Subject: Five-axis machining centre for long aluminium extrusions

Hello,

We are integrators fitting out a hall for a window and façade maker, and we need a heavy five-axis extrusion machining centre with its loading arm and stock cart. Similar halls will follow, so plan for twelve machines a year.

Most of the work is one hollow profile, 60 wide, 100 high and 2700 mm long, weighing 10 kg. It must be drilled, tapped, milled and sawn to length, with access to the top, both sides and both ends. The next bar has to go on while the last one is being cut. Now and then they run bars up to 5 m long, 250 mm wide and 400 kg, put on by crane. Holes must sit within 0.2 mm over a 2700 mm bar.

The site's tools are on HSK-F63 holders. They want 18 kW and up to 24,000 rpm, 1500 N of force at the cutter, ten tools on board, and their 550 mm saw blades with a 30 mm bore. Rapid moves should reach 50 m/min along and across the bar, and 25 m/min up and down.

The bay is 10 m long with 5.2 m clear under the crane. The floor is passed for 12.5 tonnes for the whole cell. Supply is 480 V three-phase with 40 kW to spare, and dry air at 6 bar. The hall is indoors and not cooled.

People walk along the loading side all day and there is no room for a fence. Anything that travels must stop before it can push someone. Chips must leave the machine without shovelling.

We understand that you run your own machining, sheet-metal and welding shops, and have the usual outside suppliers for foundry work, forgings, mouldings, heat treatment, coating, electronics, drives and controls.

Regards

## Design

**From the brief to load cases**

Two 2700 mm bars in line take 5400 mm, and a single bar may be 5000 mm. The worst cutter load is 1500 N with the ram fully down. Loading happens at one end while cutting goes on at the other, beside people.

**Layout**

1. **The tool travels and the bar stays.** A moving table under a fixed portal needs about twice the bar's length: 10 m for a 5 m bar, before any machine is added. The bay is 10 m. A travelling gantry needs an 8040 mm bed.

2. **A gantry on two rails, not a column on one.** The ram reaches x = 680, which is 1750 mm from the wall rail. Ram, head and tool weigh an estimated 6.5 kN, so a lone column would put 6.5 × 1.75 = 11 kN m on one rail. The second rail sits low, at 150 mm, so no rail wall stands between cart and rollers.

3. **Two stops, 6118 mm apart.** They take two bars with 718 mm to spare. The near stop serves loading. The clamps then carry the bar at least 552 mm, to where a level spindle reaches its near end.

4. **The enclosure rides on the gantry.** A cabin over the whole bed would shut out the loading arm during a cut.

**Axes**

5. **X: rack and pinion on both sides.** A ball screw with a 57 mm root over 7640 mm may turn at 15.1e7 × 57 / 7640² = 147 rpm. At a lead of 40 that is 6 m/min. Each 22 N m servo drives a 63.66 mm pinion through 10:1, giving 22 × 10 / 0.0318 = 6.9 kN. The pair gives 13 kN after losses. At 60 m/min its 2 × 4.5 kW would leave about 8.5 kN, so there is more at the 50 that X is held to.

6. **Y: a 40 × 40 ball screw.** 2π × 22 / 0.04 × 0.9 = 3.1 kN, twice the cutting force. The beam is a welded box, 400 × 500 mm, with walls of 8 and 12 mm. Under about 8.6 kN of saddle, ram and head, on a 2320 mm span, it sags about 0.02 mm, access holes left out.

7. **Z: two 32 × 20 screws on the back of a 400 mm square ram.** At 30 m/min they turn at 1500 rpm. The limit over 1315 mm is 15.1e7 × 26.4 / 1315² = 2305 rpm. Two 24 N m motors give 13.5 kN. Two air cylinders carry 2 × 4536 mm² × 0.6 MPa = 5.4 kN of the weight. Without air, one 36 N m brake still holds 11.3 kN. With the ram down, the pivot is 1610 mm below the lower guide blocks. A tube with 8 mm walls then bends 0.03 mm under 1500 N at the pivot; blocks and head add to that.

8. **C and A: 600 N m each.** The tip of a 130 mm tool is 370 mm from the pivot, and 1500 N × 0.37 m = 555 N m. C has a direct ring motor, whose hollow sleeve passes the lines. That motor is 310 mm across, and the room in a fork arm is 236 mm wide, so A has a 9 N m motor and a 100:1 strain wave gear. At 3000 rpm it tilts at 30 rpm.

**Holding and feeding the bar**

9. **Eight driven clamps.** The level spindle goes 40 mm below the roller tops, where fixed clamps would be in its way. A 63 mm cylinder pulls with 1680 N. With rubber liners at a friction of 0.6, one clamp holds 2 × 0.6 × 1680 = 2016 N. Under a 5 m bar of 400 kg, each of eight rollers carries 490 N.

10. **A bought collaborative arm, rated 35 kg.** A faster industrial arm would need the fence that has no room. A 480 mm boom carries the gripper over the jaws. The bar's inertia is 10 × 2.7² / 12 = 6 kg m², so a swivel keeps it parallel to the bed while the arm turns. Bar and gripper, about 19 kg, still put 19 × 0.48² = 4.4 kg m² on the arm's last joint, which must be checked with its maker. The cart's pegs end at 366 mm, and the gantry's guard post passes above at 420.

11. **The saw has its own holder.** Neighbouring pockets of the 12-tool magazine are 176 mm apart, too close for a 550 mm blade.

12. **Chips are meant to slide down a 32° slope** onto a 450 mm belt that runs the length of the bed.

13. **Stopping.** X is held to 50 m/min. From there the drives need 4300 kg × 0.833² / (2 × 24 kN) = 62 mm, and about 96 with reaction time. The foam bumpers give 150. Scanners look 3 m ahead.

**Making, at twelve a year**

- **Bed, columns, beam, ram:** laser-cut S235 plate, folded skins and sawn tube, welded. No tooling is needed, and the hollow sections keep the mass down.
- **Rail seats:** 2 mm of steel-filled epoxy, struck off against a straightedge after welding, so weld distortion isn't milled out over 8 m.
- **Fork:** sand-cast A356 round one core, then milled, with the two bearing seats bored in line. A billet of 516 × 270 × 453 mm weighs 170 kg, and most of it would become chips. The casting needs 1.2° of draft, and flats under the arms for the vises.
- **Swivel housing:** sand-cast iron, turned in two chuckings.
- **Sleeve, trunnions, tilt shaft:** turned C45 and 42CrMo4, with ground bearing seats.
- **Jaws:** sawn and drilled aluminium, left soft so the user can cut them to the profile.
- **Enclosure:** 50 mm tube and 2 mm sheet, with routed 8 mm polycarbonate windows.
- **Bought:** guides, racks, screws, bearings, motors, spindle, cylinders, energy chains, arm, gripper, contact thermometer and controls.

**Cables and hoses**

Trunks run in a chain behind the bed to a junction box on the gantry, then over the roof to the saddle, up a chain beside the ram and down inside it. The lines to fork and spindle pass through the sleeve's 120 mm bore, with slack for ±220°. Each clamp has a small chain in its own lane of a tray.

**Order of assembly**

1. Weld and level the bed on its 20 screws; fit the belt.
2. Bed the rails; fit guide blocks and racks.
3. Bolt on the columns; set each pinion's mesh and dowel it.
4. Slide in trays and clamps from the far end; fit the stops.
5. Bolt and dowel the beam; fit the Y axis and saddle.
6. Lower in the ram; ream and dowel its nut bracket once the screws run in line.
7. Lift in the head, built on the bench.
8. Add the magazine, saw and services, then the enclosure and last lines.
9. Anchor the arm's stand; bring the cart.

For service, four doors open to the magazine, junction box and lubrication. The spindle's lines end in one plug, which draws out through the hollow trunnion.

**Check against the brief**

- **5 m bar, both ends machined:** met, up to 5566 mm.
- **Top and both sides:** met. A 250 mm bar needs the pivot from x = -590 to 400, and it has -1000 to 680. Clamps move aside for low cuts.
- **250 mm width:** met, up to 290. Above 180 the jaw is shifted by hand with two nuts.
- **400 kg bar:** met, even if it lies on two rollers: 1960 N each, against 2 × 2850 N static for a roller's 6002 bearings.
- **Loading during a cut:** to be tested. A clamp travels 3230 mm at most and the stops need 3418, so a bar is regripped once or worked short of the far stop. The arm must also wait while the enclosure, which reaches 800 mm ahead of the spindle, covers the new bar's place. The scanner fields must be set round the arm.
- **0.2 mm over 2700 mm:** to be tested. Aluminium outgrows steel by 2700 × 11e-6 × 5 = 0.15 mm for 5 K, so a contact thermometer comes with the machine: the user enters the temperatures of bar and bed with each cartload, and the control corrects X by them. Rack error and backlash add to that, and must be measured and compensated.
- **HSK-F63, 18 kW, 24,000 rpm:** met by the bought spindle. Tapping isn't shown: the spindle must be ordered with an encoder.
- **1500 N:** met by the head with a 130 mm tool, and by the drives of two clamps, as one is rated 1050 N along the bed. Their grip is to be tested: it needs a friction of 1500 / (4 × 1680) = 0.22 on oily liners; failing that, a third clamp must hold the bar. Only 45 N m remains on A and C, so longer tools must push less.
- **Ten tools:** met, with 12 pockets and the saw apart.
- **Sawing:** depth met, 275 − 143 = 132 mm beside the fork for the 100 mm bar; the height of the larger bars must be asked. The control must hold the spindle to the blade's permitted speed, far under 24,000 rpm. Feed to be tested: 17 N m leaves only 62 N at the blade's rim.
- **Rapids:** X met at 50 m/min, Z at 30. Y to be tested: 50 m/min is 1250 rpm, about the limit of a simply supported far end (15.1e7 × 34 / 2027²). The bearing pair there should raise it. The model lets Y run at 60, or 1500 rpm; unless the test clears that too, Y must be held to 50 like X.
- **10 m length:** met, 8.94 m over bumpers and chip hood at the ends of travel. The cart leaves by the near end, which must stay open.
- **5.2 m height:** met, 4.59 m with the ram up. Lowered in with its motors on, the ram would need 5.33 m, so in the bay they go on afterwards.
- **12.5 t:** to be tested. The estimated 11 t leaves 1.1 t beside a 400 kg bar for the control cabinet, chiller, tray cover and suction unit, which it doesn't include.
- **40 kW:** to be tested. Spindle and X at full rating take 18 + 9 = 27 kW, and motor losses, chiller, arm and suction unit come on top; the control must hold the other moves to what is left.
- **480 V, 6 bar, uncooled hall:** not shown. The 400 V motors need drives fit for 480 V and the 200 V swivel's drive a transformer, the air's flow must be asked, and the chiller sized for the hall's hottest day.
- **Stopping before it pushes:** missed at the clamps, jaws and end stops outside the enclosure, which have no sensor against people; to be tested for gantry and arm. Safety scanners along the bed must stop the clamps, and keep jaws and end stops from closing, before a hand gets there; their fields have to be worked out round arm and cart, and may narrow the walkway. If the mains fail at 60 m/min, the gantry's spring brakes (20 kN) would need 108 of the bumpers' 150 mm, which would leave them 42 ms to close. So X is held to 50 m/min: 4300 kg × 0.833² / (2 × 20 kN) = 75 mm, which leaves 90 ms, to be checked against the brakes' closing time. The skin reaches 170 mm beyond the bumpers on the right and 295 on the left, and they leave gaps toward the bed, so they must be widened both ways. The arm stops only on contact, so the scanner on its stand must stop it sooner.
- **Chips:** to be tested on the slope, as tan 32° = 0.62 hardly beats aluminium's dry friction on steel, about 0.6; if oily chips stick, it must be steeper or blown clear. The belt carries them out, but the hood ends 125 mm above the floor, so the bin must be shallow or sunk. Missed beside the bed's front wall, where chips drop into the open cable tray, and on the gantry, whose 15-litre gutter and dammed rear pan are emptied by hand. A cover that takes none of the clamps' travel must keep chips out of the tray, with wipers that push them across to the belt, as the 40 mm between clamp rail and lowered head leave it no slope. A suction unit on the gantry must empty gutter and pan onto the belt; wipers, weight and power have to be worked out.

Other trade-offs: the jaws and the posts behind them stand 45 mm above a 100 mm bar, so a clamp must move aside for work close to it. Oil mist lowers the liners' grip, so a bar needs at least two clamps. The gripper's hoses limit the arm's last joint. One coolant loop serves both head motors and then the spindle, which gets the warmest water.

**Unguarded clamps and stranded chips**

The model that follows has neither the scanners along the bed and the wider bumpers nor the tray's cover, the wipers and the suction unit, and can't be released without them.

design.py (build123d, millimetres) builds the pieces and their assembly, and ends with product, the parts list, where each made piece names the folder of its shop programs. Part 1 of 6:

FILE: design.py
"""Heavy five-axis extrusion machining centre with its loading arm and stock cart.

x runs across the bed (the machine's Y), y along it (the machine's X), z up; x = 0 is the work's centre line.
Each piece is drawn in the frame of its link: the bed from its near end plate, the gantry from the spindle's
plane, saddle and ram from the ram's centre, the head from the point where C and A cross.
"""
import functools
import math

from build123d import *


GROUND = 0.4  # stock that grinding takes off a plate
BEDDING = 2  # steel-filled epoxy under every rail, cast against a straightedge after welding, where a planer mill would cut the seats
FIT, WIDE_FIT = 0.04, 0.15  # play of a pilot or spigot, taken off the shaft: small ones, and the head's
PRESS, SLIP = 0.02, 0.02  # interference of a bearing's tight ring (half of it on a small shaft), and play of a ring that floats or is clamped
END_FLOAT = 1  # room behind the bearing at a ball screw's free end
LEAD_IN = 0.8  # chamfer of bores, spigots and shaft ends
EDGE_BREAK = 0.3  # laser-cut metal edges are broken on the bench with a flap disc, before bending, welding and coating; the break isn't drawn
REAMER_STOCK = 0.25
PITCH = {3: 0.5, 4: 0.7, 5: 0.8, 6: 1.0, 8: 1.25, 10: 1.5, 12: 1.75, 16: 2.0, 20: 2.5}
CLEAR = {3: 3.4, 4: 4.5, 5: 5.5, 6: 6.6, 8: 9.0, 10: 11.0, 12: 13.5, 16: 17.5, 20: 22.0}
HEAD = {3: 5.5, 4: 7, 5: 8.5, 6: 10, 8: 13, 10: 16, 12: 18, 16: 24, 20: 30}  # ISO 4762
KEY = {3: 2.5, 4: 3, 5: 4, 6: 5, 8: 6, 10: 8, 12: 10, 16: 14, 20: 17}

STEEL, SHEET, ALU = "mild steel S235", "steel DC01", "aluminium 6061-T6"
CHARCOAL, WHITE, BLACK = "#3f3b3d paint", "#efefec paint", "#1d1c1f paint"
SLATE, SILVER, GREEN = "#34343f paint", "#a9a7aa paint", "#7ccb3a plastic"

# ---- profile rail guides: rail width, height, screw, counterbore and its depth;
# block width, height, length, hole pattern, thread, thread depth, gap under it
GUIDE = {45: (45, 38, 12, 20, 17, 120, 60, 153, (100, 80), 12, 18, 8),
         35: (34, 30, 8, 14, 12, 70, 55, 124, (50, 50), 8, 13, 6.5),
         25: (23, 22, 6, 11, 9, 48, 40, 105, (35, 50), 6, 12, 5.5),
         20: (20, 17.5, 5, 9.5, 8.5, 44, 30, 78, (32, 36), 5, 8, 4.6)}

# ---- bed
BED_L, END_T, BAY, RIB_T, SKIN_T, SKIN_R = 8040, 20, 1000, 10, 6, 8
SOLE_Z, SOLE_TOP, SOLE_W, SOLE_X = 45, 85, 150, (-1770, 485)
JACK_X = (-1720, 440)
REAR_X, REAR_KNEE, WALL_KNEE = -1660, 180, 880
WALL_X, WALL_TOP, WALL_SEAT = (-1170, -995), 1205, 1155
SLOPE_TOP, SLOPE_FOOT, DECK = 800, -605, 555
CHIP_LIP, BRIDGE_X = -210, -420  # the slope runs on under the clamp bar, past the bulkheads' bridges, to the belt
FRONT_X, FRONT_T = 300, 20
CLAMP_BAR, CLAMP_RAIL_X = (80, 60), 260
LEDGE_W, LEDGE_H, LEDGE_T, LEDGE_SEAT = 150, 80, 25, 150
X_RAILS = ((-1070, WALL_SEAT, -1), (520, LEDGE_SEAT, 1))  # centre, seat height, side of its rack
X_BAR_Y, X_BAR_L, X_RAIL_PITCH = 380, 3820, 210  # every fourth hole of the rail is drawn
X_RACK_BACK, X_RACK_H, X_RACK_W, X_RACK_HOLE = 86, 26, 29, 12  # module 3
X_PINION_D = 63.66
CLAMP_RAIL_Y, CLAMP_RAIL_L, CLAMP_RAIL_PITCH = 340, 2940, 300  # every fifth hole is drawn
CLAMP_RACK_Z, CLAMP_RACK_H, CLAMP_RACK_W, CLAMP_PINION_D = 440, 22, 24, 42.44  # module 2
CLAMP_RACK_Y, CLAMP_RACKS, RACK_PITCH = 270, 3, 125  # a clamp rack has 300 teeth and an X rack 191, so the pitch runs on across each joint
BELT_W, BELT_T, DRUM_D, DRUM_Z, DRUM_Y, DRUM_SPAN = 450, 3, 113, 215, (200, BED_L + 180), 260
BELT_WAY = (255, 140, 400)  # half width, sill and head of the opening in the bulkheads
TROUGH_X, TROUGH_Z, TROUGH_Y, TROUGH_L = (-1790, -1590), 375, 400, 1900
TRAY_Z, TRAY_W, TRAY_H, TRAY_BACK = 255, 246, 57, 92  # the tray also roofs the right X rail
ABSORBER_L, ABSORBER_STROKE, WALL_LUG = 326, 100, (100, 160)  # the controller keeps X 20 short of its shock absorbers

# ---- clamps
CLAMP_Y = (900, 1500, 1870, 2500, 3020, 3550, 4400, 5900)
CLAMP_Z, CLAMP_T, CLAMP_X, CLAMP_W = DECK + GUIDE[25][6], 15, (-450, 530), 180
BUFFER_D, BUFFER_L, CLAMP_BUFFER_X = 50, 80, 200  # near the rack's line
CLAMP_PACK = CLAMP_W + 2 * BUFFER_L
POST_X, POST_T, POST_W, JAW_TOP = 70, 50, 80, 945
JAW, LINER_T = (40, 60, 140), 2  # with its liner
JAW_OPEN, JAW_RANGE, JAW_SHIFT = 130, (20, 180), 110  # the shift, by two nuts, opens the jaws to 290
ROD_Z, SUPPORT_Z = 675, 800
ROLLER_D, ROLLER_Y, ROLLER_X = 50, 65, (-260, 60)
CROSS_RAIL_X, CROSS_RAIL_L = -440, 500
HANGER_X, HANGER_T = 345, 12
HOOD = ((125, 760), (310, 760), (532, 655), (532, 300))
HOOD_W = 150
STOCK = (60, 100, 2700, 3)  # the extrusion: width, height, length, wall
STOP_Y, STOP_Z, STOP_W, STOP_LIFT = 170, 590, 280, 150  # the near stop serves loading: it drops, and the shut clamps carry the work into the spindle's reach
FAR_STOP_Y = 6400  # the level spindle reaches an end that lies against it
CLAMP_CHAIN, CLAMP_CHAIN_Y, LANE_X, LANE_W = (1500, 63, 1600, 20, 26), 120, 327, 23  # runs, radius, width and height; one lane of the tray for each clamp

# ---- gantry
GANTRY_Y = 4700
RAM_X, Y_LIMITS, Z_RANGE = -730, (-1000, 680), (-1000, 50)
RAM_W, RAM_WALL, RAM_TOP = 400, 8, 4180
PLATE_T = 25 - GROUND  # ground plate: feet, joint pads, saddle, ram flange and top
RAIL_BAR = 40
RAIL_SEAT = RAIL_BAR + BEDDING
GAP = RAIL_SEAT + GUIDE[35][6]  # between ram and saddle, and between saddle and beam
SADDLE_Y = RAM_W / 2 + GAP
BEAM_Y = SADDLE_Y + PLATE_T + GAP
BEAM_X, BEAM_Z, BEAM_D, BEAM_FACE_T, BEAM_T = (-1420, 1320), (2120, 2620), 400, 12, 8
COLUMN_Y = BEAM_Y + BEAM_D / 2
COLUMN_X, JOINT = (-1210, 1110), (420, 520)  # centres and size of the joints under the beam
FOOT_L, FOOT_REACH, X_BLOCK_Y, X_DRIVE_Y = 1040, (-65, 400), 450, 340
X_CLEAR = ABSORBER_STROKE + GUIDE[45][7] / 2 + X_BLOCK_Y
X_LIMITS = (X_BAR_Y + X_CLEAR, X_BAR_Y + 2 * X_BAR_L - X_CLEAR)  # of the columns' middle, where the strikers touch the absorbers
X_RANGE = tuple(round(y - GANTRY_Y - COLUMN_Y, 1) for y in X_LIMITS)
STRIKER = (50, 100, 180)
LEG = ((560, 930), (920, 1180), (900, 740), (1280, 1000))  # knees of the right column: inner pair, outer pair
SCREW_OFF = 47  # ball screws' axes from the face that carries their rails
Y_RAIL_Z, Y_RAIL_X, Y_RAIL_L, RAIL_35_PITCH, Y_BLOCK_X = (2190, 2550), -1290, 2240, 160, 170  # every fourth hole is drawn
Y_SCREW_Z, Y_HOUSING_X, Y_LEAD = 2370, (-1120, 815), 40
Z_RAIL_X, Z_BLOCK_Z, Z_SCREW_X = 165, (2370, 2980), 85
Z_LEAD = 20  # the long lead keeps the screws under their whirling speed in a rapid move
Z_NUT_Z, Z_FOOT_Z, Z_MOTOR_Z = 3050, 2820, 4255
Z_MOTOR_W, Z_MOTOR_L = 142, 285
Z_PILOT, Z_BOLT_CIRCLE, Z_MOTOR_SCREW, Z_SHAFT = 130, 165, 10, 24  # IEC 60072 flange FF165
BALANCE_AT, BALANCE_Z, BALANCE_LUG_Z = (250, 30), 2945, 2790
MAGAZINE_X, MAGAZINE_R, POCKETS, POCKET_Z = -1320, 340, 12, 1470
SAW_AT, SAW_D = (900, 1480), 550  # gauge face and height of the parked saw

# ---- head
PIVOT_Z, NOSE, TOOL_L = 1760, 240, 130  # the level spindle goes 40 below the top of the stock rollers
FORK_TOP, FORK_HALF, FORK_IN, FORK_OUT, FORK_FLOOR = 310, 135, 94, 258, 122
FORK_RIM, FORK_BRIDGE, FORK_ROOF = 17, 240, 288
C_BEARING_Z, RAM_FLANGE_Z, C_STATOR_Z, C_CAP_Z, C_STATOR_TOP = 360, 380, 410, 555, 580
CARRIER_HALF, CARRIER_D, CARRIER_L, SPINDLE_D = 90, 216, 150, 140
TILT_RATIO, CUP_X, SPLINE_X, TILT_PLATE_X, TILT_BRAKE_T = 100, 128, 160, 182, 22

# ---- enclosure
CASE_X, CASE_Y, ROOF, CASE_T, TUBE = (-2470, 1530), (-800, 1300), 2690, 2, 50
CASE_FOOT = (1165, 1100)  # lower edge, left and right
OPENING, OPENING_TOP, OPENING_BEVEL = 640, 1390, (250, 220)
WINDOW, WINDOW_R, WINDOW_Z, WINDOW_X, WINDOW_FRAME = (820, 430), 70, 1762, (-1845, -600, 645), 22
SLOT_X, SLOT_Y = -1350, (-230, 420)  # the ram's way through the roof
PAN_FOOT, PAN_ANGLE, PAN_H = (680, 590), 28, 150
GUTTER_X, GUTTER_Z = (550, 710), 505
DOOR, DOOR_Z, DOOR_WINDOW = (960, 1150, 20), 1200, (520, 430)
MID_RAIL_Z, TUBE_WALLS = 1400, (3, 6)  # the thick wall carries the cage, or takes threads

# ---- loading arm and cart
ARM_AT, STAND_TOP, STAND_W = (2195, 1150), 300, 570
ARM_BASE_TOP, SHOULDER, UPPER_ARM, ELBOW_OFF, FOREARM, WRIST = 905, (150, 1190), 790, 150, 860, 100
ARM_LEAN, FOREARM_DIP = 35.5, 41
BOOM_L, BOOM_T, BOOM_TURN = 480, 20, 10  # the boom lies behind the wrist, and brings the gripper over the jaws
CART_X, CART_Y, CART_Z, PEG_TOP = (990, 1690), (-150, 920, 1300), (140, 240), 366
TAIL_X, TAIL_Y = (1160, 1650), 2100  # the cart's tail, under the stock
PEG_PITCH, CASTOR_D = 132, 100


# ======== features ========

AXES = {"x": Vector(1, 0, 0), "y": Vector(0, 1, 0), "z": Vector(0, 0, 1)}
CUT, KEEP = Mode.SUBTRACT, Mode.INTERSECT
MIDDLE = [(0, 0)]
PIECES, FEATURES, _features = {}, {}, []


def point(axis, u, v, w):
    """The point at w along an axis; u and v are the other two of x, y, z, in that order."""
    return Vector(*{"x": (w, u, v), "y": (u, w, v), "z": (u, v, w)}[axis])


def across(axis, w):
    return {"x": Plane.YZ.offset(w), "y": Plane.XZ.offset(-w), "z": Plane.XY.offset(w)}[axis]


def grid(us, vs):
    return [(u, v) for u in us for v in vs]


def square(du, dv=None, at=(0, 0)):
    dv = du if dv is None else dv
    return grid((at[0] - du / 2, at[0] + du / 2), (at[1] - dv / 2, at[1] + dv / 2))


def ring(d, count, start=0, at=(0, 0)):
    turns = [math.radians(start + 360 * k / count) for k in range(count)]
    return [(at[0] + d / 2 * math.cos(a), at[1] + d / 2 * math.sin(a)) for a in turns]


def row(length, pitch, start=0):
    """Places at one pitch, centred on a length."""
    count = int((length - 40) // pitch) + 1
    return [start + (length - (count - 1) * pitch) / 2 + k * pitch for k in range(count)]


def rect(u0, u1, v0, v1, r=0):
    return [(u0, v0, r), (u1, v0, r), (u1, v1, r), (u0, v1, r)]


def centred(du, dv, r=0, at=(0, 0)):
    return rect(at[0] - du / 2, at[0] + du / 2, at[1] - dv / 2, at[1] + dv / 2, r)


def outline(corners, plane):
    """A sketch through corners (u, v) or (u, v, radius)."""
    spots, ends = [Vector(*c[:2]) for c in corners], []
    for k, c in enumerate(corners):
        here, r = spots[k], c[2] if len(c) > 2 else 0
        back, on = (spots[k - 1] - here).normalized(), (spots[(k + 1) % len(spots)] - here).normalized()
        half = math.acos(max(-1, min(1, back.dot(on)))) / 2
        reach = r / math.tan(half) if r else 0
        crown = here + (back + on).normalized() * (r / math.sin(half) - r) if r else None
        ends.append((here + back * reach, crown, here + on * reach))
    edges = [Edge.make_three_point_arc(*end) for end in ends if end[1] is not None]
    edges += [Edge.make_line(a[2], b[0]) for a, b in zip(ends, ends[1:] + ends[:1]) if (b[0] - a[2]).length > 1e-6]
    return sketch_of(edges, plane)


def sketch_of(edges, plane):
    with BuildSketch(plane) as sketch:
        add(Face(Wire(edges)))
    return sketch.sketch


def slab(corners, w0, w1, axis="z", mode=Mode.ADD):
    extrude(outline(corners, across(axis, w0)), amount=w1 - w0, dir=AXES[axis], mode=mode)


def block(x0, x1, y0, y1, z0, z1, mode=Mode.ADD):
    with Locations(((x0 + x1) / 2, (y0 + y1) / 2, (z0 + z1) / 2)):
        Box(abs(x1 - x0), abs(y1 - y0), abs(z1 - z0), mode=mode)


def entries(spots, w0, w1, axis):
    return [Plane(point(axis, u, v, w0), z_dir=AXES[axis] * math.copysign(1, w1 - w0)).location for u, v in spots]


def rounds(spots, d, w0, w1, axis="z", mode=Mode.ADD):
    with Locations(*entries(spots, w0, w1, axis)):
        Cylinder(d / 2, abs(w1 - w0), align=(Align.CENTER, Align.CENTER, Align.MIN), mode=mode)


def cones(spots, d0, d1, w0, w1, axis="z", mode=Mode.ADD):
    with Locations(*entries(spots, w0, w1, axis)):
        Cone(d0 / 2, d1 / 2, abs(w1 - w0), align=(Align.CENTER, Align.CENTER, Align.MIN), mode=mode)


def noted(kind, spots, d, w0, w1, axis, **more):
    for u, v in spots:
        _features.append(dict(kind=kind, d=d, start=point(axis, u, v, w0), end=point(axis, u, v, w1), **more))


def drilled(spots, d, w0, w1, axis="z"):
    """Through holes, entered at w0."""
    rounds(spots, d, w0, w1, axis, CUT)
    noted("drill", spots, d, w0, w1, axis)


def tap_drill(d):
    return round(d - PITCH[d] + (0.05 if d == 8 else -0.05 if d == 12 else 0), 2)


def tapped(spots, d, w0, w1, axis="z", blind=False):
    """Threads from w0 to w1; under a blind one the tap drill goes two pitches further."""
    rounds(spots, d, w0, w1, axis, CUT)
    if blind:
        on = math.copysign(1, w1 - w0)
        floor = w1 + on * 2 * PITCH[d]
        rounds(spots, tap_drill(d), w1, floor, axis, CUT)
        cones(spots, tap_drill(d), 0, floor, floor + on * 0.3 * tap_drill(d), axis, CUT)
    noted("tap", spots, d, w0, w1, axis, blind=blind, pitch=PITCH[d])


def reamed(spots, d, w0, w1, axis="z", blind=False):
    """Dowel holes from w0 to w1; under a blind one the drill goes a little further."""
    rounds(spots, d, w0, w1, axis, CUT)
    if blind:
        on, pilot = math.copysign(1, w1 - w0), d - REAMER_STOCK
        rounds(spots, pilot, w1, w1 + on * 0.5, axis, CUT)
        cones(spots, pilot, 0, w1 + on * 0.5, w1 + on * (0.5 + 0.3 * pilot), axis, CUT)
    noted("ream", spots, d, w0, w1, axis, blind=blind)


def threaded(d, pitch, w0, w1, axis="z", male=True):
    noted("stud" if male else "tap", MIDDLE, d, w0, w1, axis, pitch=pitch)


def bored(spots, d, w0, w1, axis="z", blind=False, fit=True):
    """Milled bores from w0, with a lead-in where something fits."""
    rounds(spots, d, w0, w1, axis, CUT)
    if fit:
        cones(spots, d + 2 * LEAD_IN, d, w0, w0 + math.copysign(LEAD_IN, w1 - w0), axis, CUT)
    noted("bore", spots, d, w0, w1, axis, blind=blind, fit=fit)


def turned(profile, axis="z"):
    """A ring or shaft from its section, corners (diameter, w) or (diameter, w, chamfer)."""
    spots, section = [Vector(c[0] / 2, c[1]) for c in profile], []
    for k, c in enumerate(profile):
        sides = [(spots[j % len(spots)] - spots[k]).normalized() * c[2] for j in (k - 1, k + 1)] if len(c) > 2 else [Vector()]
        section += [((spots[k] + s).X, (spots[k] + s).Y) for s in sides]
    radial = AXES["y" if axis == "x" else "x"]
    revolve(outline(section, Plane((0, 0, 0), x_dir=radial, z_dir=radial.cross(AXES[axis]))), Axis((0, 0, 0), AXES[axis]))
    _features.append(dict(kind="turn", axis=axis, section=section))


def beside(path, t):
    """The path shifted by t to its left."""
    spots = [Vector(*c[:2]) for c in path]
    lefts = [Vector(a.Y - b.Y, b.X - a.X).normalized() for a, b in zip(spots, spots[1:])]
    mitres = [lefts[0], *((a + b) / (1 + a.dot(b)) for a, b in zip(lefts, lefts[1:])), lefts[-1]]
    return [((p + m * t).X, (p + m * t).Y) for p, m in zip(spots, mitres)]


def folded(path, t, r, w0, w1, axis="y"):
    """Bent sheet: path is one face, the metal lies to its left, r is the inside radius."""
    left = [(b[0] - a[0]) * (c[1] - b[1]) > (b[1] - a[1]) * (c[0] - b[0]) for a, b, c in zip(path, path[1:], path[2:])]
    near = [0, *(r + t * turn for turn in left), 0]
    far = [0, *(r + t * (not turn) for turn in left), 0]
    slab([(*p, q) for p, q in zip(path, near)] + [(*p, q) for p, q in zip(beside(path, t), far)][::-1], w0, w1, axis)


def box_tube(du, dv, wall, w0, w1, axis, at=(0, 0)):
    """Cold-formed hollow section, corners twice the wall."""
    slab(centred(du, dv, 2 * wall, at), w0, w1, axis)
    slab(centred(du - 2 * wall, dv - 2 * wall, wall, at), w0, w1, axis, CUT)
    _features.append(dict(kind="tube", axis=axis, size=(du, dv), wall=wall, at=at, span=(w0, w1)))


def piece(entry, name=None):
    """Enters a make_ function in the parts list, and keeps its shape and its holes."""
    def enter(make):
        title = name or make.__name__[5:].replace("_", " ").capitalize()

        @functools.cache
        @functools.wraps(make)
        def shape():
            _features.clear()
            part = make()
            FEATURES[title] = list(_features)
            return part
        shape.title = title
        PIECES[title] = (shape, entry if "bought" in entry else {"folder": make.__name__[5:], **entry})
        return shape
    return enter


def made(material, finish, **more):
    return piece({"material": material, "finish": finish, **more})


def bought(name, grams, finish="steel", material="steel", **more):
    return piece({"bought": name, "grams": grams, "finish": finish, "material": material, **more})


# ======== standard parts ========

def socket(key, z0, z1):
    slab(ring(key / math.cos(math.pi / 6), 6), z0, z1, mode=CUT)


@functools.cache
def cap_screw(d, length):
    @piece({"bought": f"ISO4762 M{d}x{length}"}, f"Cap screw M{d}x{length}")
    def make_cap_screw():
        with BuildPart() as p:
            rounds(MIDDLE, d, -length, 0)
            rounds(MIDDLE, HEAD[d], 0, d)
            socket(KEY[d], 0.45 * d, d)
        return p.part
    return make_cap_screw


@functools.cache
def button_screw(d, length):
    @piece({"bought": f"ISO7380 M{d}x{length}"}, f"Button screw M{d}x{length}")
    def make_button_screw():
        across_head = {3: 5.7, 4: 7.6, 5: 9.5, 6: 10.5, 8: 14}[d]
        with BuildPart() as p:
            turned([(0, -length), (d, -length), (d, 0), (across_head, 0), (across_head, 0.15 * d), (0.85 * d, 0.55 * d), (0, 0.55 * d)])
            socket(0.62 * d, 0.2 * d, d)
        return p.part
    return make_button_screw


@functools.cache
def dowel(d, length):
    @piece({"bought": f"ISO2338 {d}x{length}"}, f"Dowel {d}x{length}")
    def make_dowel():
        with BuildPart() as p:
            turned([(0, 0), (d, 0, 0.1 * d), (d, length, 0.1 * d), (0, length)])
        return p.part
    return make_dowel


@piece({"bought": "ISO4026 M6x8"})
def make_set_screw():
    with BuildPart() as p:
        rounds(MIDDLE, 6, -8, 0)
        socket(3, -3, 0)
    return p.part


@bought("ring lug M6 of an earth lead 10 mm2", 5, "copper", "copper")
def make_earth_lug():
    """It lies on a spot that the paint leaves bare; the lead leaves along x."""
    with BuildPart() as p:
        slab(rect(-6, 14, -6, 6, 4), 0, 2)
        rounds([(0, 4)], 8, 12, 26, "x")
        drilled(MIDDLE, CLEAR[6], 2, 0)
    return p.part


@functools.cache
def nut(standard, thread, d, key, height):
    @piece({"bought": f"{standard} {thread}"}, f"Nut {thread}")
    def make_nut():
        with BuildPart() as p:
            slab(ring(key / math.cos(math.pi / 6), 6), 0, height)
            rounds(MIDDLE, d, 0, height, mode=CUT)
        return p.part
    return make_nut


@functools.cache
def bearing(title, name, bore, outside, width, grams):
    """Inner and outer ring, standing on z = 0."""
    def half(side, d0, d1, share):
        entry = {"bought": name} if name.startswith("BEARING") else {"bought": name, "grams": round(grams * share), "material": "steel", "finish": "steel"}

        @piece(entry, f"{title} {side}")
        def make_ring():
            with BuildPart() as p:
                turned([(d0, 0, 0.5), (d1, 0, 0.5), (d1, width, 0.5), (d0, width, 0.5)])
            return p.part
        return make_ring
    race = round(bore + 0.32 * (outside - bore), 1)
    return half("inner", bore, race, 0.35), half("outer", race + 0.1, outside, 0.65)


def washer(bore, outside, thick):
    with BuildPart() as p:
        turned([(bore, 0), (outside, 0), (outside, thick), (bore, thick)])
    return p.part


def rail_section(size, play=0):
    w, h = GUIDE[size][0] / 2 + play, GUIDE[size][1]
    side = [(w, 0), (w, 0.3 * h + play), (w - 0.12 * h, 0.42 * h + play), (w - 0.12 * h, 0.62 * h - play), (w, 0.74 * h - play), (w, h + play)]
    return side + [(-u, v) for u, v in side[::-1]]


def guide_rail(size, length, pitch):
    """A profile rail along y, on z = 0."""
    _, height, screw, counterbore, depth = GUIDE[size][:5]
    spots = grid([0], row(length, pitch))
    with BuildPart() as p:
        slab(rail_section(size), 0, length, "y")
        drilled(spots, CLEAR[screw], height, 0)
        rounds(spots, counterbore, height, height - depth, mode=CUT)
    return p.part


def bedding(x0, x1, length, *holes):
    """Epoxy under a rail along y; z = 0 is the rail's seat. holes: (places, diameter)."""
    with BuildPart() as p:
        block(x0, x1, 0, length, -BEDDING, 0)
        for spots, d in holes:
            drilled(spots, d, 0, -BEDDING)
    return p.part


def block_holes(size, at=(0, 0), turn=False):
    return square(*GUIDE[size][8][::-1 if turn else 1], at=at)


def guide_block(size):
    """Its block with end caps and wipers; z = 0 is the rail's seat."""
    width, height, length, _, screw, depth, under = GUIDE[size][5:]
    with BuildPart() as p:
        block(-width / 2, width / 2, -0.36 * length, 0.36 * length, under, height)
        block(-width / 2 + 1, width / 2 - 1, -length / 2, length / 2, under, height - 1)
        slab(rail_section(size, 0.05), -length, length, "y", CUT)
        tapped(block_holes(size), screw, height, height - depth)
    return p.part


def rack(length, width, height, hole, screw, dowels=()):
    """A rack along y, its back at x = 0, screwed down along z. Rack and pinion are drawn to their pitch lines"""
    spots = grid([hole], row(length, RACK_PITCH))
    with BuildPart() as p:
        block(0, height, 0, length, 0, width)
        drilled(spots, CLEAR[screw], width, 0)
        rounds(spots, HEAD[screw] + 1, width, width - screw - 1, mode=CUT)
        if dowels:
            reamed(grid([hole], dowels), screw, width, 0)
    return p.part


def keyed_bore(d, key, z0, z1):
    rounds(MIDDLE, d, z0, z1, mode=CUT)
    block(0, d / 2 + 0.4 * key, -key / 2, key / 2, z0, z1, CUT)


def slit_hub(x, z, seat, z0, z1, screw):
    """Slits a hub on its +x side, for a screw along y whose head bears at seat."""
    block(0, 3 * x, -0.75, 0.75, z0, z1, CUT)
    rounds([(x, z)], HEAD[screw] + 0.6, seat, 3 * x, "y", CUT)
    drilled([(x, z)], CLEAR[screw], seat, 0, "y")
    tapped([(x, z)], screw, -0.75, -x, "y")


def servo_case(flange, pilot, circle, screw, length, shaft):
    """A servo motor standing on its flange: stator housing, encoder cap and plug."""
    corner = 0.29 * flange
    h = flange / 2
    with BuildPart() as p:
        slab(centred(flange, flange, 8), 0, 15)
        rounds(MIDDLE, pilot - FIT, -3, 0)
        slab([(h, corner - h), (h, h - corner), (h - corner, h), (corner - h, h), (-h, h - corner), (-h, corner - h), (corner - h, -h), (h - corner, -h)], 15, length - 55)
        rounds(MIDDLE, 0.8 * flange, length - 55, length - 20)
        cones(MIDDLE, 0.8 * flange, 0.55 * flange, length - 20, length)
        rounds([(0, length - 85)], 34, h, h + 25, "y")
        rounds(MIDDLE, shaft + 0.2, -3, 25, mode=CUT)
        rounds(MIDDLE, 0.5 * flange + 1, 25, length - 70, mode=CUT)
        drilled(ring(circle, 4, 45), CLEAR[screw], 15, 0)
    return p.part


def servo_rotor(flange, length, shaft, reach):
    with BuildPart() as p:
        turned([(0, -reach), (shaft, -reach, 1), (shaft, 25.1), (0.5 * flange, 25.1), (0.5 * flange, length - 70.1), (0, length - 70.1)])
    return p.part


def chain_band(first, radius, second, inner, outer):
    """Side view of a chain between two offsets from its middle line: from the origin along y, a half turn downward, and back."""
    r0, r1 = radius + inner, radius + outer
    return [(0, outer), (first + r1, outer, r1), (first + r1, -radius - r1, r1), (first - second, -radius - r1),
            (first - second, -radius - r0), (first + r0, -radius - r0, r0), (first + r0, inner, r0), (0, inner)]


def energy_chain(first, radius, second, width, height, pitch):
    """Links in the y-z plane: one run from the origin along y, a half turn downward, a run back."""
    def path(s):
        turn = min(max(s - first, 0) / radius, math.pi)
        y = min(s, first) + radius * math.sin(turn) - max(s - first - math.pi * radius, 0)
        return Pos(0, y, height / 2 - radius * (1 - math.cos(turn))) * Rot(-math.degrees(turn), 0, 0)
    band = [(y, z + height / 2, *r) for y, z, *r in chain_band(first, radius, second, -height / 2, height / 2)]
    places = [path(pitch * k) for k in range(2, int((first + math.pi * radius + second - 20) // pitch) + 1)]
    with BuildPart() as p:
        for side in (-1, 1):
            slab(band, side * width / 2, side * (width / 2 - 9), "x")
        with Locations(*[place * Pos(0, 0, side * (height / 2 - 4)) for place in places for side in (-1, 1)]):
            Box(width - 18, 0.3 * pitch, 5)
        block(9 - width / 2, width / 2 - 9, 0, 60, 0, 6)
        drilled(chain_holes(width), CLEAR[6], 6, 0)
    return p.part


def chain_holes(width):
    return [(side * (width / 2 - 22), 30) for side in (-1, 1)]


def terminal_box(width, length, depth):
    """A steel terminal box on z = 0, with an ear at each end."""
    with BuildPart() as p:
        slab(centred(width, length, 8), 0, depth)
        slab(centred(width - 4, length - 4, 6), 2, depth - 2, mode=CUT)
        slab(centred(40, length + 50, 6), 0, 4)
        drilled(box_ears(length), CLEAR[6], 4, 0)
    return p.part


def box_ears(length):
    return [(0, side * (length / 2 + 13)) for side in (-1, 1)]


# ======== bed ========

SECTION = 2 * BAY
STATIONS = [END_T + BAY * k for k in range(1, 8)]
SOLES_Y = [END_T / 2, X_BAR_Y + SOLE_W / 2, *STATIONS, BED_L - END_T / 2]
WALL_BAR = (180, 40)
WALL_BAR_X = WALL_X[1] - SKIN_T - WALL_BAR[0]
WALL_BAR_Z = WALL_SEAT - BEDDING - WALL_BAR[1]
CLAMP_BAR_Z = DECK - BEDDING - CLAMP_BAR[1]
LEDGE_BAR_Z = LEDGE_SEAT - BEDDING - LEDGE_T
REAR_SKIN = [(WALL_X[0], WALL_BAR_Z), (WALL_X[0], WALL_KNEE), (REAR_X, REAR_KNEE), (REAR_X, SOLE_TOP)]
CHIP_SLOPE = (SLOPE_TOP - DECK) / (SLOPE_FOOT - WALL_X[1])
CHIP_SKIN = [(CHIP_LIP, DECK - CHIP_SLOPE * (CHIP_LIP - SLOPE_FOOT)), (WALL_X[1], SLOPE_TOP), (WALL_X[1], WALL_TOP)]
WALL_CAP_HOLES = square(130, 70, (sum(WALL_X) / 2, 1147))
FAR_BUTTON_AT, BUTTON_BOX = (sum(WALL_X) / 2, 980), (70, 70, 60)
DRUM_HOLES, SCRAPER_HOLES = [(-11, 0), (11, 0)], grid((-45, -20), [-77])
SKID_D, SKID_L, JACK_LUG, JACK_REACH, SETTING_SCREW_L = 15, 480, (24, 40, 20), 30, 70
STOP_HOLES_Y = (-100, 100)
CLAMP_RAIL_HOLES = [y for k in range(2) for y in row(CLAMP_RAIL_L, CLAMP_RAIL_PITCH, CLAMP_RAIL_Y + k * CLAMP_RAIL_L)]
X_RACK_L, CLAMP_RACK_HOLE = X_BAR_L / 2, 9
X_RACK_DOWELS = [row(X_RACK_L, RACK_PITCH)[0] + RACK_PITCH / 2, row(X_RACK_L, RACK_PITCH)[-1] - RACK_PITCH / 2]
X_RACK_SCREWS_Y, X_RACK_DOWELS_Y = ([k * X_RACK_L + y for k in range(2) for y in ys] for ys in (row(X_RACK_L, RACK_PITCH), X_RACK_DOWELS))
RACK_COVER_Z, RACK_COVER_W, RACK_COVER_TILT = 528, 36, 20
ABSORBERS = ((WALL_X[0] - WALL_LUG[0] / 2, WALL_BAR_Z - WALL_LUG[0] / 2), (FRONT_X + WALL_LUG[0] / 2, LEDGE_SEAT + GUIDE[45][6] - STRIKER[0] / 2))
ABSORBER_HOLES = square(70)
RISER_AT, RISER_CHAIN = (590, 370, 240), (120, 100, 20, 80, 40)  # where the clamps' feed chain is held
BED_BOX_Y, PAN_LENGTH = 320, (BED_L - 300) / 4
BED_EARTH, MANIFOLD_Y, TRAY_T = (TROUGH_X[1] + 15, BED_BOX_Y + 55), 200, 3
MANIFOLD_Z, MANIFOLD_T = 380, 30
MANIFOLD_HOLES = grid((MANIFOLD_Y - 80, MANIFOLD_Y + 80), [MANIFOLD_Z])
TRAY_HOLES = grid(row(SECTION, 600), [TRAY_Z + TRAY_BACK - 12])
DRUM_HOOD_X, DRUM_HOOD_HOLES = DRUM_SPAN + RIB_T, grid((-120, 60), [65])


def end_plate(conveyor_way, button=()):
    with BuildPart() as p:
        slab([(REAR_X, SOLE_TOP), (FRONT_X, SOLE_TOP), (FRONT_X, DECK), (SLOPE_FOOT, DECK), *CHIP_SKIN[1:], (WALL_X[0], WALL_TOP), *REAR_SKIN[1:3]], 0, END_T, "y")
        slab(rect(-1425, -1225, 185, 250, 10), 0, END_T, "y", CUT)
        slab(conveyor_way, 0, END_T, "y", CUT)
        tapped(WALL_CAP_HOLES, 12, 0, END_T, "y")
        if button:
            tapped([(button[0], button[1] + v) for _, v in box_ears(BUTTON_BOX[1])], 6, END_T, 0, "y")
    return p.part


@made(STEEL, CHARCOAL)
def make_near_plate():
    return end_plate(rect(-200, 275, 160, 290, 10))


@made(STEEL, CHARCOAL)
def make_far_plate():
    return end_plate(rect(-BELT_WAY[0], BELT_WAY[0], *BELT_WAY[1:]), FAR_BUTTON_AT)


@made(STEEL, CHARCOAL)
def make_wall_cap():
    """Closes the end of the wall's rail seat."""
    (x0, z0, r), *others = centred(192, 125, 5, (sum(WALL_X) / 2 - 3, 1147))
    with BuildPart() as p:
        slab([(x0, z0 + 15, r), (x0 - 45, z0 + 15, r), (x0 - 45, z0, r), *others], 0, 12, "y")
        drilled(WALL_CAP_HOLES, CLEAR[12], 0, 12, "y")
    return p.part


@made(STEEL, CHARCOAL)
def make_bulkhead():
    rear, chip = beside(REAR_SKIN, SKIN_T), beside(CHIP_SKIN, SKIN_T)
    inside, under_skin = FRONT_X - FRONT_T, chip[0][1] + CHIP_SLOPE * (chip[0][0] - BRIDGE_X)
    with BuildPart() as p:
        slab([rear[3], (inside, SOLE_TOP), (inside, CLAMP_BAR_Z), (BRIDGE_X, CLAMP_BAR_Z, 20), (BRIDGE_X, under_skin), (*chip[1], SKIN_R + SKIN_T),
              (chip[2][0], WALL_BAR_Z), rear[0], (*rear[1], SKIN_R + SKIN_T), (*rear[2], 20)], -END_T / 2, END_T / 2, "y")
        slab(rect(-BELT_WAY[0], BELT_WAY[0], *BELT_WAY[1:]), -END_T, END_T, "y", CUT)
        slab([(-860, 170, 40), (-400, 170, 40), (-400, 340, 40), (-860, 620, 40)], -END_T, END_T, "y", CUT)
        slab([(-1500, 170, 40), (-980, 170, 40), (-980, 680, 40), (-1150, 680, 40)], -END_T, END_T, "y", CUT)
    return p.part


@made(STEEL, CHARCOAL)
def make_cross_bar():
    with BuildPart() as p:
        block(*SOLE_X, -SOLE_W / 2, SOLE_W / 2, SOLE_Z, SOLE_TOP)
        tapped(grid(JACK_X, [0]), 20, SOLE_TOP, SOLE_Z)
    return p.part


@made(STEEL, CHARCOAL)
def make_rear_skin():
    with BuildPart() as p:
        folded(REAR_SKIN, SKIN_T, SKIN_R, 0, SECTION)
    return p.part


@made(STEEL, "#5d5956 paint")
def make_chip_skin():
    """Leads the chips down to the belt; it is notched round the bulkheads' bridges."""
    x = BRIDGE_X - 1
    slope = Plane((x, 0, DECK - CHIP_SLOPE * (x - SLOPE_FOOT)), x_dir=(1, 0, -CHIP_SLOPE), z_dir=(CHIP_SLOPE, 0, 1))
    with BuildPart() as p:
        folded(CHIP_SKIN, SKIN_T, SKIN_R, 0, SECTION)
        for y in (0, BAY, SECTION):
            extrude(outline(rect(0, 400, y - END_T / 2 - 0.5, y + END_T / 2 + 0.5), slope), amount=2 * SKIN_T, both=True, mode=CUT)
    return p.part


@made(STEEL, CHARCOAL)
def make_front_wall():
    inside = FRONT_X - FRONT_T
    with BuildPart() as p:
        block(inside, FRONT_X, 0, SECTION, SOLE_TOP, CLAMP_BAR_Z)
        slab(centred(200, 100, 15, (DRUM_Y[0] - END_T, DRUM_Z)), inside, FRONT_X, "x", CUT)  # hand hole
        tapped(grid(row(SECTION, RACK_PITCH), [CLAMP_RACK_Z + CLAMP_RACK_HOLE]), 6, FRONT_X, inside, "x")
        tapped(TRAY_HOLES + [(y - END_T, z) for y, z in MANIFOLD_HOLES], 6, FRONT_X, inside, "x")
    return p.part


def clamp_bar(y0, y1, stop):
    """Carries part of a clamp rail, and an end stop."""
    top = DECK - BEDDING
    with BuildPart() as p:
        block(-CLAMP_BAR[0] / 2, CLAMP_BAR[0] / 2, y0, y1, CLAMP_BAR_Z, top)
        tapped(grid([0], [y for y in CLAMP_RAIL_HOLES if y0 < y < y1]), 6, top, top - 15, blind=True)
        tapped(grid([0], [stop + y for y in STOP_HOLES_Y]), 10, top, top - 24, blind=True)
    return p.part


@made(STEEL, CHARCOAL)
def make_clamp_bar():
    return clamp_bar(END_T, BED_L / 2, STOP_Y)


@made(STEEL, CHARCOAL)
def make_far_clamp_bar():
    return clamp_bar(BED_L / 2, BED_L - END_T, FAR_STOP_Y)


@made(STEEL, CHARCOAL)
def make_rack_cover():  # sheds the chips that would fall into the clamp rack's teeth
    with BuildPart() as p:
        block(0, RACK_COVER_W, 0, SECTION, 0, 3)
    return p.part


def x_bar(x0, x1, z0, side):
    x, seat, way = X_RAILS[side]
    top, under_rack = seat - BEDDING, [x + way * (X_RACK_BACK + X_RACK_HOLE)]
    with BuildPart() as p:
        block(x0, x1, 0, X_BAR_L, z0, top)
        tapped(grid([x], row(X_BAR_L, X_RAIL_PITCH)), 12, top, z0)
        tapped(grid(under_rack, X_RACK_SCREWS_Y), 8, top, z0)
        reamed(grid(under_rack, X_RACK_DOWELS_Y), 8, top, z0)
    return p.part


@made(STEEL, CHARCOAL)
def make_wall_bar():
    return x_bar(WALL_BAR_X, WALL_BAR_X + WALL_BAR[0], WALL_BAR_Z, 0)


@made(STEEL, CHARCOAL)
def make_ledge_bar():
    return x_bar(SOLE_X[1], SOLE_X[1] + LEDGE_W, LEDGE_BAR_Z, 1)


@made(STEEL, CHARCOAL)
def make_wall_filler():
    with BuildPart() as p:
        block(WALL_BAR_X, WALL_BAR_X + WALL_BAR[0], END_T, X_BAR_Y, WALL_BAR_Z, WALL_BAR_Z + WALL_BAR[1])
    return p.part


def ledge_tube(y0, y1):
    """The two lengths meet on the middle cross bar."""
    with BuildPart() as p:
        box_tube(LEDGE_W, LEDGE_H, 6, y0, y1, "y", (SOLE_X[1] + LEDGE_W / 2, LEDGE_BAR_Z - LEDGE_H / 2))
    return p.part


@made(STEEL, CHARCOAL)
def make_ledge_tube():
    return ledge_tube(X_BAR_Y, BED_L / 2)


@made(STEEL, CHARCOAL)
def make_far_ledge_tube():
    return ledge_tube(BED_L / 2, X_BAR_Y + 2 * X_BAR_L)


@made(STEEL, CHARCOAL)
def make_wall_lug():  # carries a shock absorber on z = 0
    side, length = WALL_LUG
    with BuildPart() as p:
        slab(centred(side, side), -length, 0)
        tapped(ABSORBER_HOLES, 10, 0, -22, blind=True)
    return p.part


@made(STEEL, CHARCOAL)
def make_ledge_cap():
    with BuildPart() as p:
        slab(rect(SOLE_X[1], SOLE_X[1] + LEDGE_W, LEDGE_BAR_Z - LEDGE_H, RISER_AT[2] - RIB_T, 4), 0, RIB_T, "y")
    return p.part


@made(STEEL, CHARCOAL)
def make_riser_shelf():
    with BuildPart() as p:
        slab(rect(RISER_AT[0] - 45, RISER_AT[0] + 45, RISER_AT[1] - 60, X_BAR_Y, 4), RISER_AT[2] - RIB_T, RISER_AT[2])
        tapped([(RISER_AT[0] + u, RISER_AT[1] - v) for u, v in chain_holes(80)], 6, RISER_AT[2], RISER_AT[2] - RIB_T)
    return p.part


@made(STEEL, CHARCOAL)
def make_belt_pan():  # slider bed of the chip belt
    top, half = DRUM_Z + DRUM_D / 2 - 0.5, BELT_WAY[0]
    with BuildPart() as p:
        folded([(half, BELT_WAY[1]), (half, top), (-half, top), (-half, BELT_WAY[1])], 3, 3, 0, PAN_LENGTH)
    return p.part


@made(STEEL, CHARCOAL)
def make_drum_bracket():  # it covers the belt's nip from the side; the slots let the belt be tensioned and tracked
    reach = DRUM_Y[0] - END_T
    with BuildPart() as p:
        slab([(-reach, -90), (100, -90, 15), (100, 90, 15), (-reach, 90)], 0, RIB_T, "x")
        for v, _ in DRUM_HOLES:
            slab(centred(34, CLEAR[8], CLEAR[8] / 2, (0, v)), 0, RIB_T, "x", CUT)
        tapped(DRUM_HOOD_HOLES, 6, 0, RIB_T, "x")
        drilled(SCRAPER_HOLES, CLEAR[6], 0, RIB_T, "x")
    return p.part


@made(STEEL, CHARCOAL)
def make_belt_skid():  # keeps the belt's return run off a sill
    with BuildPart() as p:
        rounds(MIDDLE, SKID_D, -SKID_L / 2, SKID_L / 2, "x")
    return p.part


@made(STEEL, CHARCOAL)
def make_jack_lug():  # holds a screw that takes up the belt, or sets an X pinion's mesh; z = 0 is the screw's tip
    with BuildPart() as p:
        slab(centred(*JACK_LUG[:2]), JACK_REACH, JACK_REACH + JACK_LUG[2])
        tapped(MIDDLE, 10, JACK_REACH + JACK_LUG[2], JACK_REACH)
    return p.part


@piece({"bought": f"ISO4017 M10x{SETTING_SCREW_L}"})
def make_setting_screw():
    with BuildPart() as p:
        turned([(0, -SETTING_SCREW_L), (10, -SETTING_SCREW_L, 0.6), (10, 0), (0, 0)])
        slab(ring(18.5, 6), 0, 6.4)
    return p.part


@bought("belt scraper 450 with sprung polyurethane blade", 1900, "black plastic", "aluminium")
def make_belt_scraper():  # y = 0 and z = 0 is the driven drum's axis
    (y0, z), (y1, _) = SCRAPER_HOLES
    with BuildPart() as p:
        block(-DRUM_SPAN, DRUM_SPAN, y0 - 10, y1 + 10, z - 10, z + 10)
        block(-BELT_W / 2, BELT_W / 2, y1, y1 + 8, z, -DRUM_D / 2 - BELT_T + 0.3)
        for side in (-1, 1):
            tapped(SCRAPER_HOLES, 6, side * DRUM_SPAN, side * (DRUM_SPAN - 14), "x")
    return p.part

@made(SHEET, CHARCOAL)
def make_drum_hood():  # covers the driven drum, and sends the chips down; y = 0 is the drum's axis
    x, start, end, top, bend = DRUM_HOOD_X + CASE_T, BED_L + 1 - DRUM_Y[1], 110, BELT_WAY[2] + 10, 2 * CASE_T
    with BuildPart() as p:
        folded([(x, DRUM_Z + 45), (x, top), (-x, top), (-x, DRUM_Z + 45)], CASE_T, CASE_T, start, end - bend)
        folded([(end, DRUM_Z - 90), (end, top), (start, top)], CASE_T, CASE_T, bend - x, x - bend, "x")
        for side in (-1, 1):
            drilled([(u, DRUM_Z + v) for u, v in DRUM_HOOD_HOLES], CLEAR[6], side * x, side * DRUM_HOOD_X, "x")
    return p.part


@made(STEEL, CHARCOAL)
def make_trough_bracket():
    (x0, z0), (x1, z1) = REAR_SKIN[2], REAR_SKIN[1]
    on_skin = lambda z: (x0 + (x1 - x0) * (z - z0) / (z1 - z0), z)
    with BuildPart() as p:
        slab([(TROUGH_X[0], TROUGH_Z), (TROUGH_X[0], TROUGH_Z - 30), on_skin(REAR_KNEE + 30), on_skin(TROUGH_Z)], -RIB_T / 2, RIB_T / 2, "y")
    return p.part


@made(STEEL, BLACK)
def make_chain_trough():
    with BuildPart() as p:
        folded([(TROUGH_X[0], TROUGH_Z + 90), (TROUGH_X[0], TROUGH_Z), (TROUGH_X[1], TROUGH_Z), (TROUGH_X[1], TROUGH_Z + 90)], 3, 3, 0, TROUGH_L)
    return p.part


@made(STEEL, CHARCOAL)
def make_box_plate():  # carries the bed's connector box
    with BuildPart() as p:
        slab(rect(TROUGH_X[0] - 30, TROUGH_X[1] + 30, BED_BOX_Y - 70, TROUGH_Y + 150, 8), TROUGH_Z - 6, TROUGH_Z)
        tapped([(sum(TROUGH_X) / 2 + v, BED_BOX_Y) for _, v in box_ears(200)] + [BED_EARTH], 6, TROUGH_Z, TROUGH_Z - 6)
    return p.part


@made(STEEL, "#4c4849 paint")
def make_cable_tray():
    with BuildPart() as p:
        folded([(FRONT_X, TRAY_Z + TRAY_BACK), (FRONT_X, TRAY_Z), (FRONT_X + TRAY_W, TRAY_Z), (FRONT_X + TRAY_W, TRAY_Z + TRAY_H)], TRAY_T, TRAY_T, 0, SECTION)
        drilled(TRAY_HOLES, CLEAR[6], FRONT_X + TRAY_T, FRONT_X, "x")
    return p.part


@made(SHEET, "#4c4849 paint")
def make_tray_divider():  # a clamp's chain runs between two of them
    with BuildPart() as p:
        block(0, CASE_T, 0, SECTION, TRAY_Z + TRAY_T, TRAY_Z + TRAY_H)
    return p.part


@made("steel C45", "blackened steel")
def make_jack_pad():
    """It is set in resin on the floor; its socket takes the drives' thrust from the screw's tip."""
    with BuildPart() as p:
        turned([(0, 0), (100, 0, 1), (100, 10), (50, 22), (21, 22, LEAD_IN), (21, 15), (0, 15)])
    return p.part


@piece({"bought": "ISO4017 M20x110"})
def make_jack_screw():
    with BuildPart() as p:
        turned([(0, -110), (20, -110, 1.5), (20, 0), (0, 0)])
        slab(ring(34.6, 6), 0, 12.5)
    return p.part


@bought("steel-filled epoxy bedding compound, for a strip 135 x 2", 2300, "#55524f plastic", "resin")
def make_x_bedding():  # under rail and rack
    under_rack = [X_RACK_BACK + X_RACK_HOLE]
    return bedding(-25, 110, X_BAR_L, (grid([0], row(X_BAR_L, X_RAIL_PITCH)), CLEAR[12]), (grid(under_rack, X_RACK_SCREWS_Y + X_RACK_DOWELS_Y), CLEAR[8]))


@bought("steel-filled epoxy bedding compound, for a strip 30 x 2", 390, "#55524f plastic", "resin")
def make_clamp_bedding():
    return bedding(-15, 15, CLAMP_RAIL_L, (grid([0], row(CLAMP_RAIL_L, CLAMP_RAIL_PITCH)), CLEAR[6]))


@bought("linear roller guide 45", 41000)
def make_x_rail():
    return guide_rail(45, X_BAR_L, X_RAIL_PITCH)


@bought("linear roller guide 45", 4400)
def make_x_block():
    return guide_block(45)


@bought("linear ball guide 25", 9400)
def make_clamp_rail():
    return guide_rail(25, CLAMP_RAIL_L, CLAMP_RAIL_PITCH)


@bought("helical rack and pinion set, module 3, 20 teeth, hardened and ground", 11000, "blackened steel")
def make_x_rack():
    return rack(X_RACK_L, X_RACK_W, X_RACK_H, X_RACK_HOLE, 8, X_RACK_DOWELS)


@bought("helical rack and pinion set, module 2, 20 teeth, hardened and ground", 8200, "blackened steel")
def make_clamp_rack():
    return rack(SECTION, CLAMP_RACK_W, CLAMP_RACK_H, CLAMP_RACK_HOLE, 6)


@bought("hydraulic shock absorber M64, stroke 100, 3400 J, with rear flange", 5500, "blackened steel")
def make_buffer():
    """Each of the pair takes 2000 J if the gantry runs in at full speed and thrust."""
    body = ABSORBER_L - ABSORBER_STROKE - 35
    with BuildPart() as p:
        turned([(0, 0), (64, 0), (64, body, 2), (20, body), (20, ABSORBER_L - 25), (48, ABSORBER_L - 25), (48, ABSORBER_L, 2), (0, ABSORBER_L)])
        slab(centred(90, 90, 8), 0, 16)
        drilled(ABSORBER_HOLES, CLEAR[10], 16, 0)
    return p.part


@bought("polyurethane end buffer 50 x 80, 90 Shore A, on a steel disc with M6 stud", 230, "black plastic", "TPU")
def make_clamp_buffer():
    with BuildPart() as p:
        turned([(0, -10), (6, -10), (6, 0), (BUFFER_D, 0), (BUFFER_D, BUFFER_L, 3), (0, BUFFER_L)])
        threaded(6, PITCH[6], 0, -10)
    return p.part


def drum_shaft():
    with BuildPart() as p:
        turned([(0, -DRUM_SPAN), (40, -DRUM_SPAN), (40, -200), (80, -200), (80, 200), (40, 200), (40, DRUM_SPAN), (0, DRUM_SPAN)], "x")
        for side in (-1, 1):
            tapped([(v, u) for u, v in DRUM_HOLES], 8, side * DRUM_SPAN, side * (DRUM_SPAN - 18), "x")
    return p.part


def drum_shell():
    half = BELT_W / 2 + 10
    with BuildPart() as p:
        turned([(40.1, -half), (DRUM_D, -half, 1), (DRUM_D, half, 1), (40.1, half), (40.1, 200.1), (81, 200.1), (81, -200.1), (40.1, -200.1)], "x")
    return p.part


DRUM_MOTOR, IDLER = "drum motor 113 x 470, 480 V 0.37 kW, 0.2 m/s", "idler pulley 113 x 470 with sealed bearings"


@bought(DRUM_MOTOR, 9000)
def make_drum_motor_shaft():
    return drum_shaft()


@bought(DRUM_MOTOR, 6000)
def make_drum_motor_shell():
    return drum_shell()


@bought(IDLER, 3000)
def make_idler_shaft():
    return drum_shaft()


@bought(IDLER, 5000)
def make_idler_shell():
    return drum_shell()


@bought("conveyor belt 450 x 3, spliced in place", 26000, "black rubber", "rubber NBR")
def make_chip_belt():
    span = DRUM_Y[1] - DRUM_Y[0]
    with BuildPart() as p:
        for r, mode in ((DRUM_D / 2 + BELT_T, Mode.ADD), (DRUM_D / 2, CUT)):
            slab(rect(-r, span + r, -r, r, r), -BELT_W / 2, BELT_W / 2, "x", mode)
    return p.part


@bought("connector box with heavy-duty plugs, 480 V 63 A", 2500, BLACK)
def make_bed_box():
    return terminal_box(140, 200, 100)


@bought("air manifold, ten push-in outlets 8", 500, "aluminium", "aluminium")
def make_manifold():
    with BuildPart() as p:
        slab(centred(180, 40, 3, (MANIFOLD_Y, MANIFOLD_Z)), FRONT_X, FRONT_X + MANIFOLD_T, "x")
        drilled(MANIFOLD_HOLES, CLEAR[6], FRONT_X + MANIFOLD_T, FRONT_X, "x")
    return p.part


@bought("emergency stop button in its box, two NC contacts 24 V", 250, "#c01818 plastic", "PA6")
def make_button_box():
    depth = BUTTON_BOX[2]
    with BuildPart() as p:
        add(terminal_box(*BUTTON_BOX))
        turned([(0, depth), (30, depth), (30, depth + 14), (40, depth + 16), (40, depth + 28, 6), (0, depth + 28)])
    return p.part


@bought("energy chain 80 x 40, radius 100, with plug housing", 900, "#2a2622 plastic", "PA6-GF30")
def make_riser_chain():
    return energy_chain(*RISER_CHAIN, 45)


# ======== clamps and end stops ========

CLAMP_TOP = CLAMP_Z + CLAMP_T
JAW_FACE = POST_X - JAW[0]
JAW_SCREWS = [(0, JAW_TOP - 30), (0, JAW_TOP - 110)]
POST_SCREWS, POST_DOWELS = square(26, 44, (POST_X + POST_T / 2, 0)), grid([POST_X + POST_T / 2], (-30, 30))
CYLINDER_SCREWS = square(56.5, at=(0, ROD_Z))  # ISO 15552, bore 63
SLIDER_Z, SLIDER_BLOCKS = CLAMP_TOP + GUIDE[20][6], (42, -92)
SLIDER_TOP, SLIDER_SCREWS = SLIDER_Z + RIB_T, square(28, 40, (-POST_T / 2, 0))
SLIDER_BLOCK_HOLES = [h for x in SLIDER_BLOCKS for h in block_holes(20, (x, 0), True)]
CROSS_RAIL_HOLES = row(CROSS_RAIL_L, 120, CROSS_RAIL_X)
ROLLER_Z = SUPPORT_Z - ROLLER_D / 2
CLAMP_PINION_Z = CLAMP_RACK_Z + CLAMP_RACK_H + CLAMP_PINION_D / 2
GEARMOTOR_HOLES, GEARMOTOR_X = square(110, 102), 93
LANES_X = [LANE_X + (LANE_W + CASE_T) / 2 + LANE_W * k for k in range(len(CLAMP_Y))]
CLAMP_CHAIN_Z = TRAY_Z + TRAY_T + 0.5 + CLAMP_CHAIN[4] / 2 + 2 * CLAMP_CHAIN[1]  # middle of the upper run
BRACKET_Z, CLAMP_CHAIN_HOLES = (414, 420), grid([0], (10, 30))
CLAMP_BUFFER_AT, LINE_HOLE_X = (CLAMP_BUFFER_X, CLAMP_Z + CLAMP_T / 2), 502
HOOD_SCREWS = [(y, CLAMP_Z + CLAMP_T / 2) for y in (-45, 45)]


@made(STEEL, BLACK)
def make_clamp_base():
    with BuildPart() as p:
        slab(rect(*CLAMP_X, -CLAMP_W / 2, CLAMP_W / 2, 6), CLAMP_Z, CLAMP_TOP)
        drilled([h for side in (-1, 1) for h in block_holes(25, (side * CLAMP_RAIL_X, 0))], CLEAR[6], CLAMP_TOP, CLAMP_Z)
        drilled(POST_SCREWS, CLEAR[8], CLAMP_TOP, CLAMP_Z)
        reamed(POST_DOWELS, 6, CLAMP_TOP, CLAMP_Z)
        slab(centred(30, 30, 15, (LINE_HOLE_X, 0)), CLAMP_Z, CLAMP_TOP, mode=CUT)  # way of the air hose and the valve's lead
        tapped(grid(CROSS_RAIL_HOLES, [0]), 5, CLAMP_TOP, CLAMP_Z)
        tapped(HOOD_SCREWS, 6, CLAMP_X[1], CLAMP_X[1] - 12, "x", blind=True)
        for side in (-1, 1):
            tapped([CLAMP_BUFFER_AT], 6, side * CLAMP_W / 2, side * (CLAMP_W / 2 - 12), "y", blind=True)
    return p.part


@made(STEEL, BLACK)
def make_drive_hanger():
    z = CLAMP_PINION_Z
    with BuildPart() as p:
        slab([(-65, BRACKET_Z[1]), (65, BRACKET_Z[1]), (70, CLAMP_Z), (-70, CLAMP_Z)], HANGER_X, HANGER_X + HANGER_T, "x")
        slab(centred(61, 61, 30.5, (0, z)), HANGER_X, HANGER_X + HANGER_T, "x", CUT)  # play round the pilot sets the mesh
        tapped([(u, z + v) for u, v in GEARMOTOR_HOLES], 6, HANGER_X + HANGER_T, HANGER_X, "x")
    return p.part


@made(STEEL, BLACK)
def make_chain_bracket():  # spans all lanes, and drags the chain in its clamp's own; the lines rise through the slot
    x0, x1 = LANES_X[0], LANES_X[-1]
    with BuildPart() as p:
        slab(rect(x0 - 18, x1 + 18, 0, CLAMP_CHAIN_Y + 45, 6), *BRACKET_Z)
        slab(rect(x0 - 8, x1 + 8, CLAMP_CHAIN_Y - 52, CLAMP_CHAIN_Y - 8, 6), *BRACKET_Z, mode=CUT)
        drilled([(x, CLAMP_CHAIN_Y + v) for x in LANES_X for _, v in CLAMP_CHAIN_HOLES], CLEAR[4], *BRACKET_Z[::-1])
    return p.part


@bought("closed energy chain 20 x 26, radius 63", 850, "black plastic", "PA6-GF30")
def make_clamp_chain():
    """Holds one lead and one hose. It is drawn rigid and without its links, and its far end's fixing in the tray is left out"""
    *runs, width, height = CLAMP_CHAIN
    top = BRACKET_Z[0] - CLAMP_CHAIN_Z
    with BuildPart() as p:
        slab(chain_band(*runs, -height / 2, height / 2), -width / 2, width / 2, "x")
        block(-width / 2, width / 2, 0, 45, 0, top)
        slab(chain_band(*runs, 3 - height / 2, height / 2 - 3), 3 - width / 2, width / 2 - 3, "x", CUT)
        tapped(CLAMP_CHAIN_HOLES, 4, top, height / 2 - 3)
    return p.part


@made(STEEL, BLACK)
def make_roller_bracket():
    with BuildPart() as p:
        slab([(-20, CLAMP_TOP), (20, CLAMP_TOP), (20, ROLLER_Z + 20, 20), (-20, ROLLER_Z + 20, 20)], 0, RIB_T, "x")
        drilled([(0, ROLLER_Z)], CLEAR[8], 0, RIB_T, "x")
    return p.part


@made(ALU, "#3a3a3e paint")
def make_fixed_post():
    with BuildPart() as p:
        block(POST_X, POST_X + POST_T, -POST_W / 2, POST_W / 2, CLAMP_TOP, JAW_TOP)
        bored([(0, ROD_Z)], 45, POST_X + POST_T, POST_X, "x")
        drilled(CYLINDER_SCREWS + JAW_SCREWS, CLEAR[8], POST_X + POST_T, POST_X, "x")
        tapped(POST_SCREWS, 8, CLAMP_TOP, CLAMP_TOP + 18, blind=True)
        reamed(POST_DOWELS, 6, CLAMP_TOP, CLAMP_TOP + 14, blind=True)
    return p.part
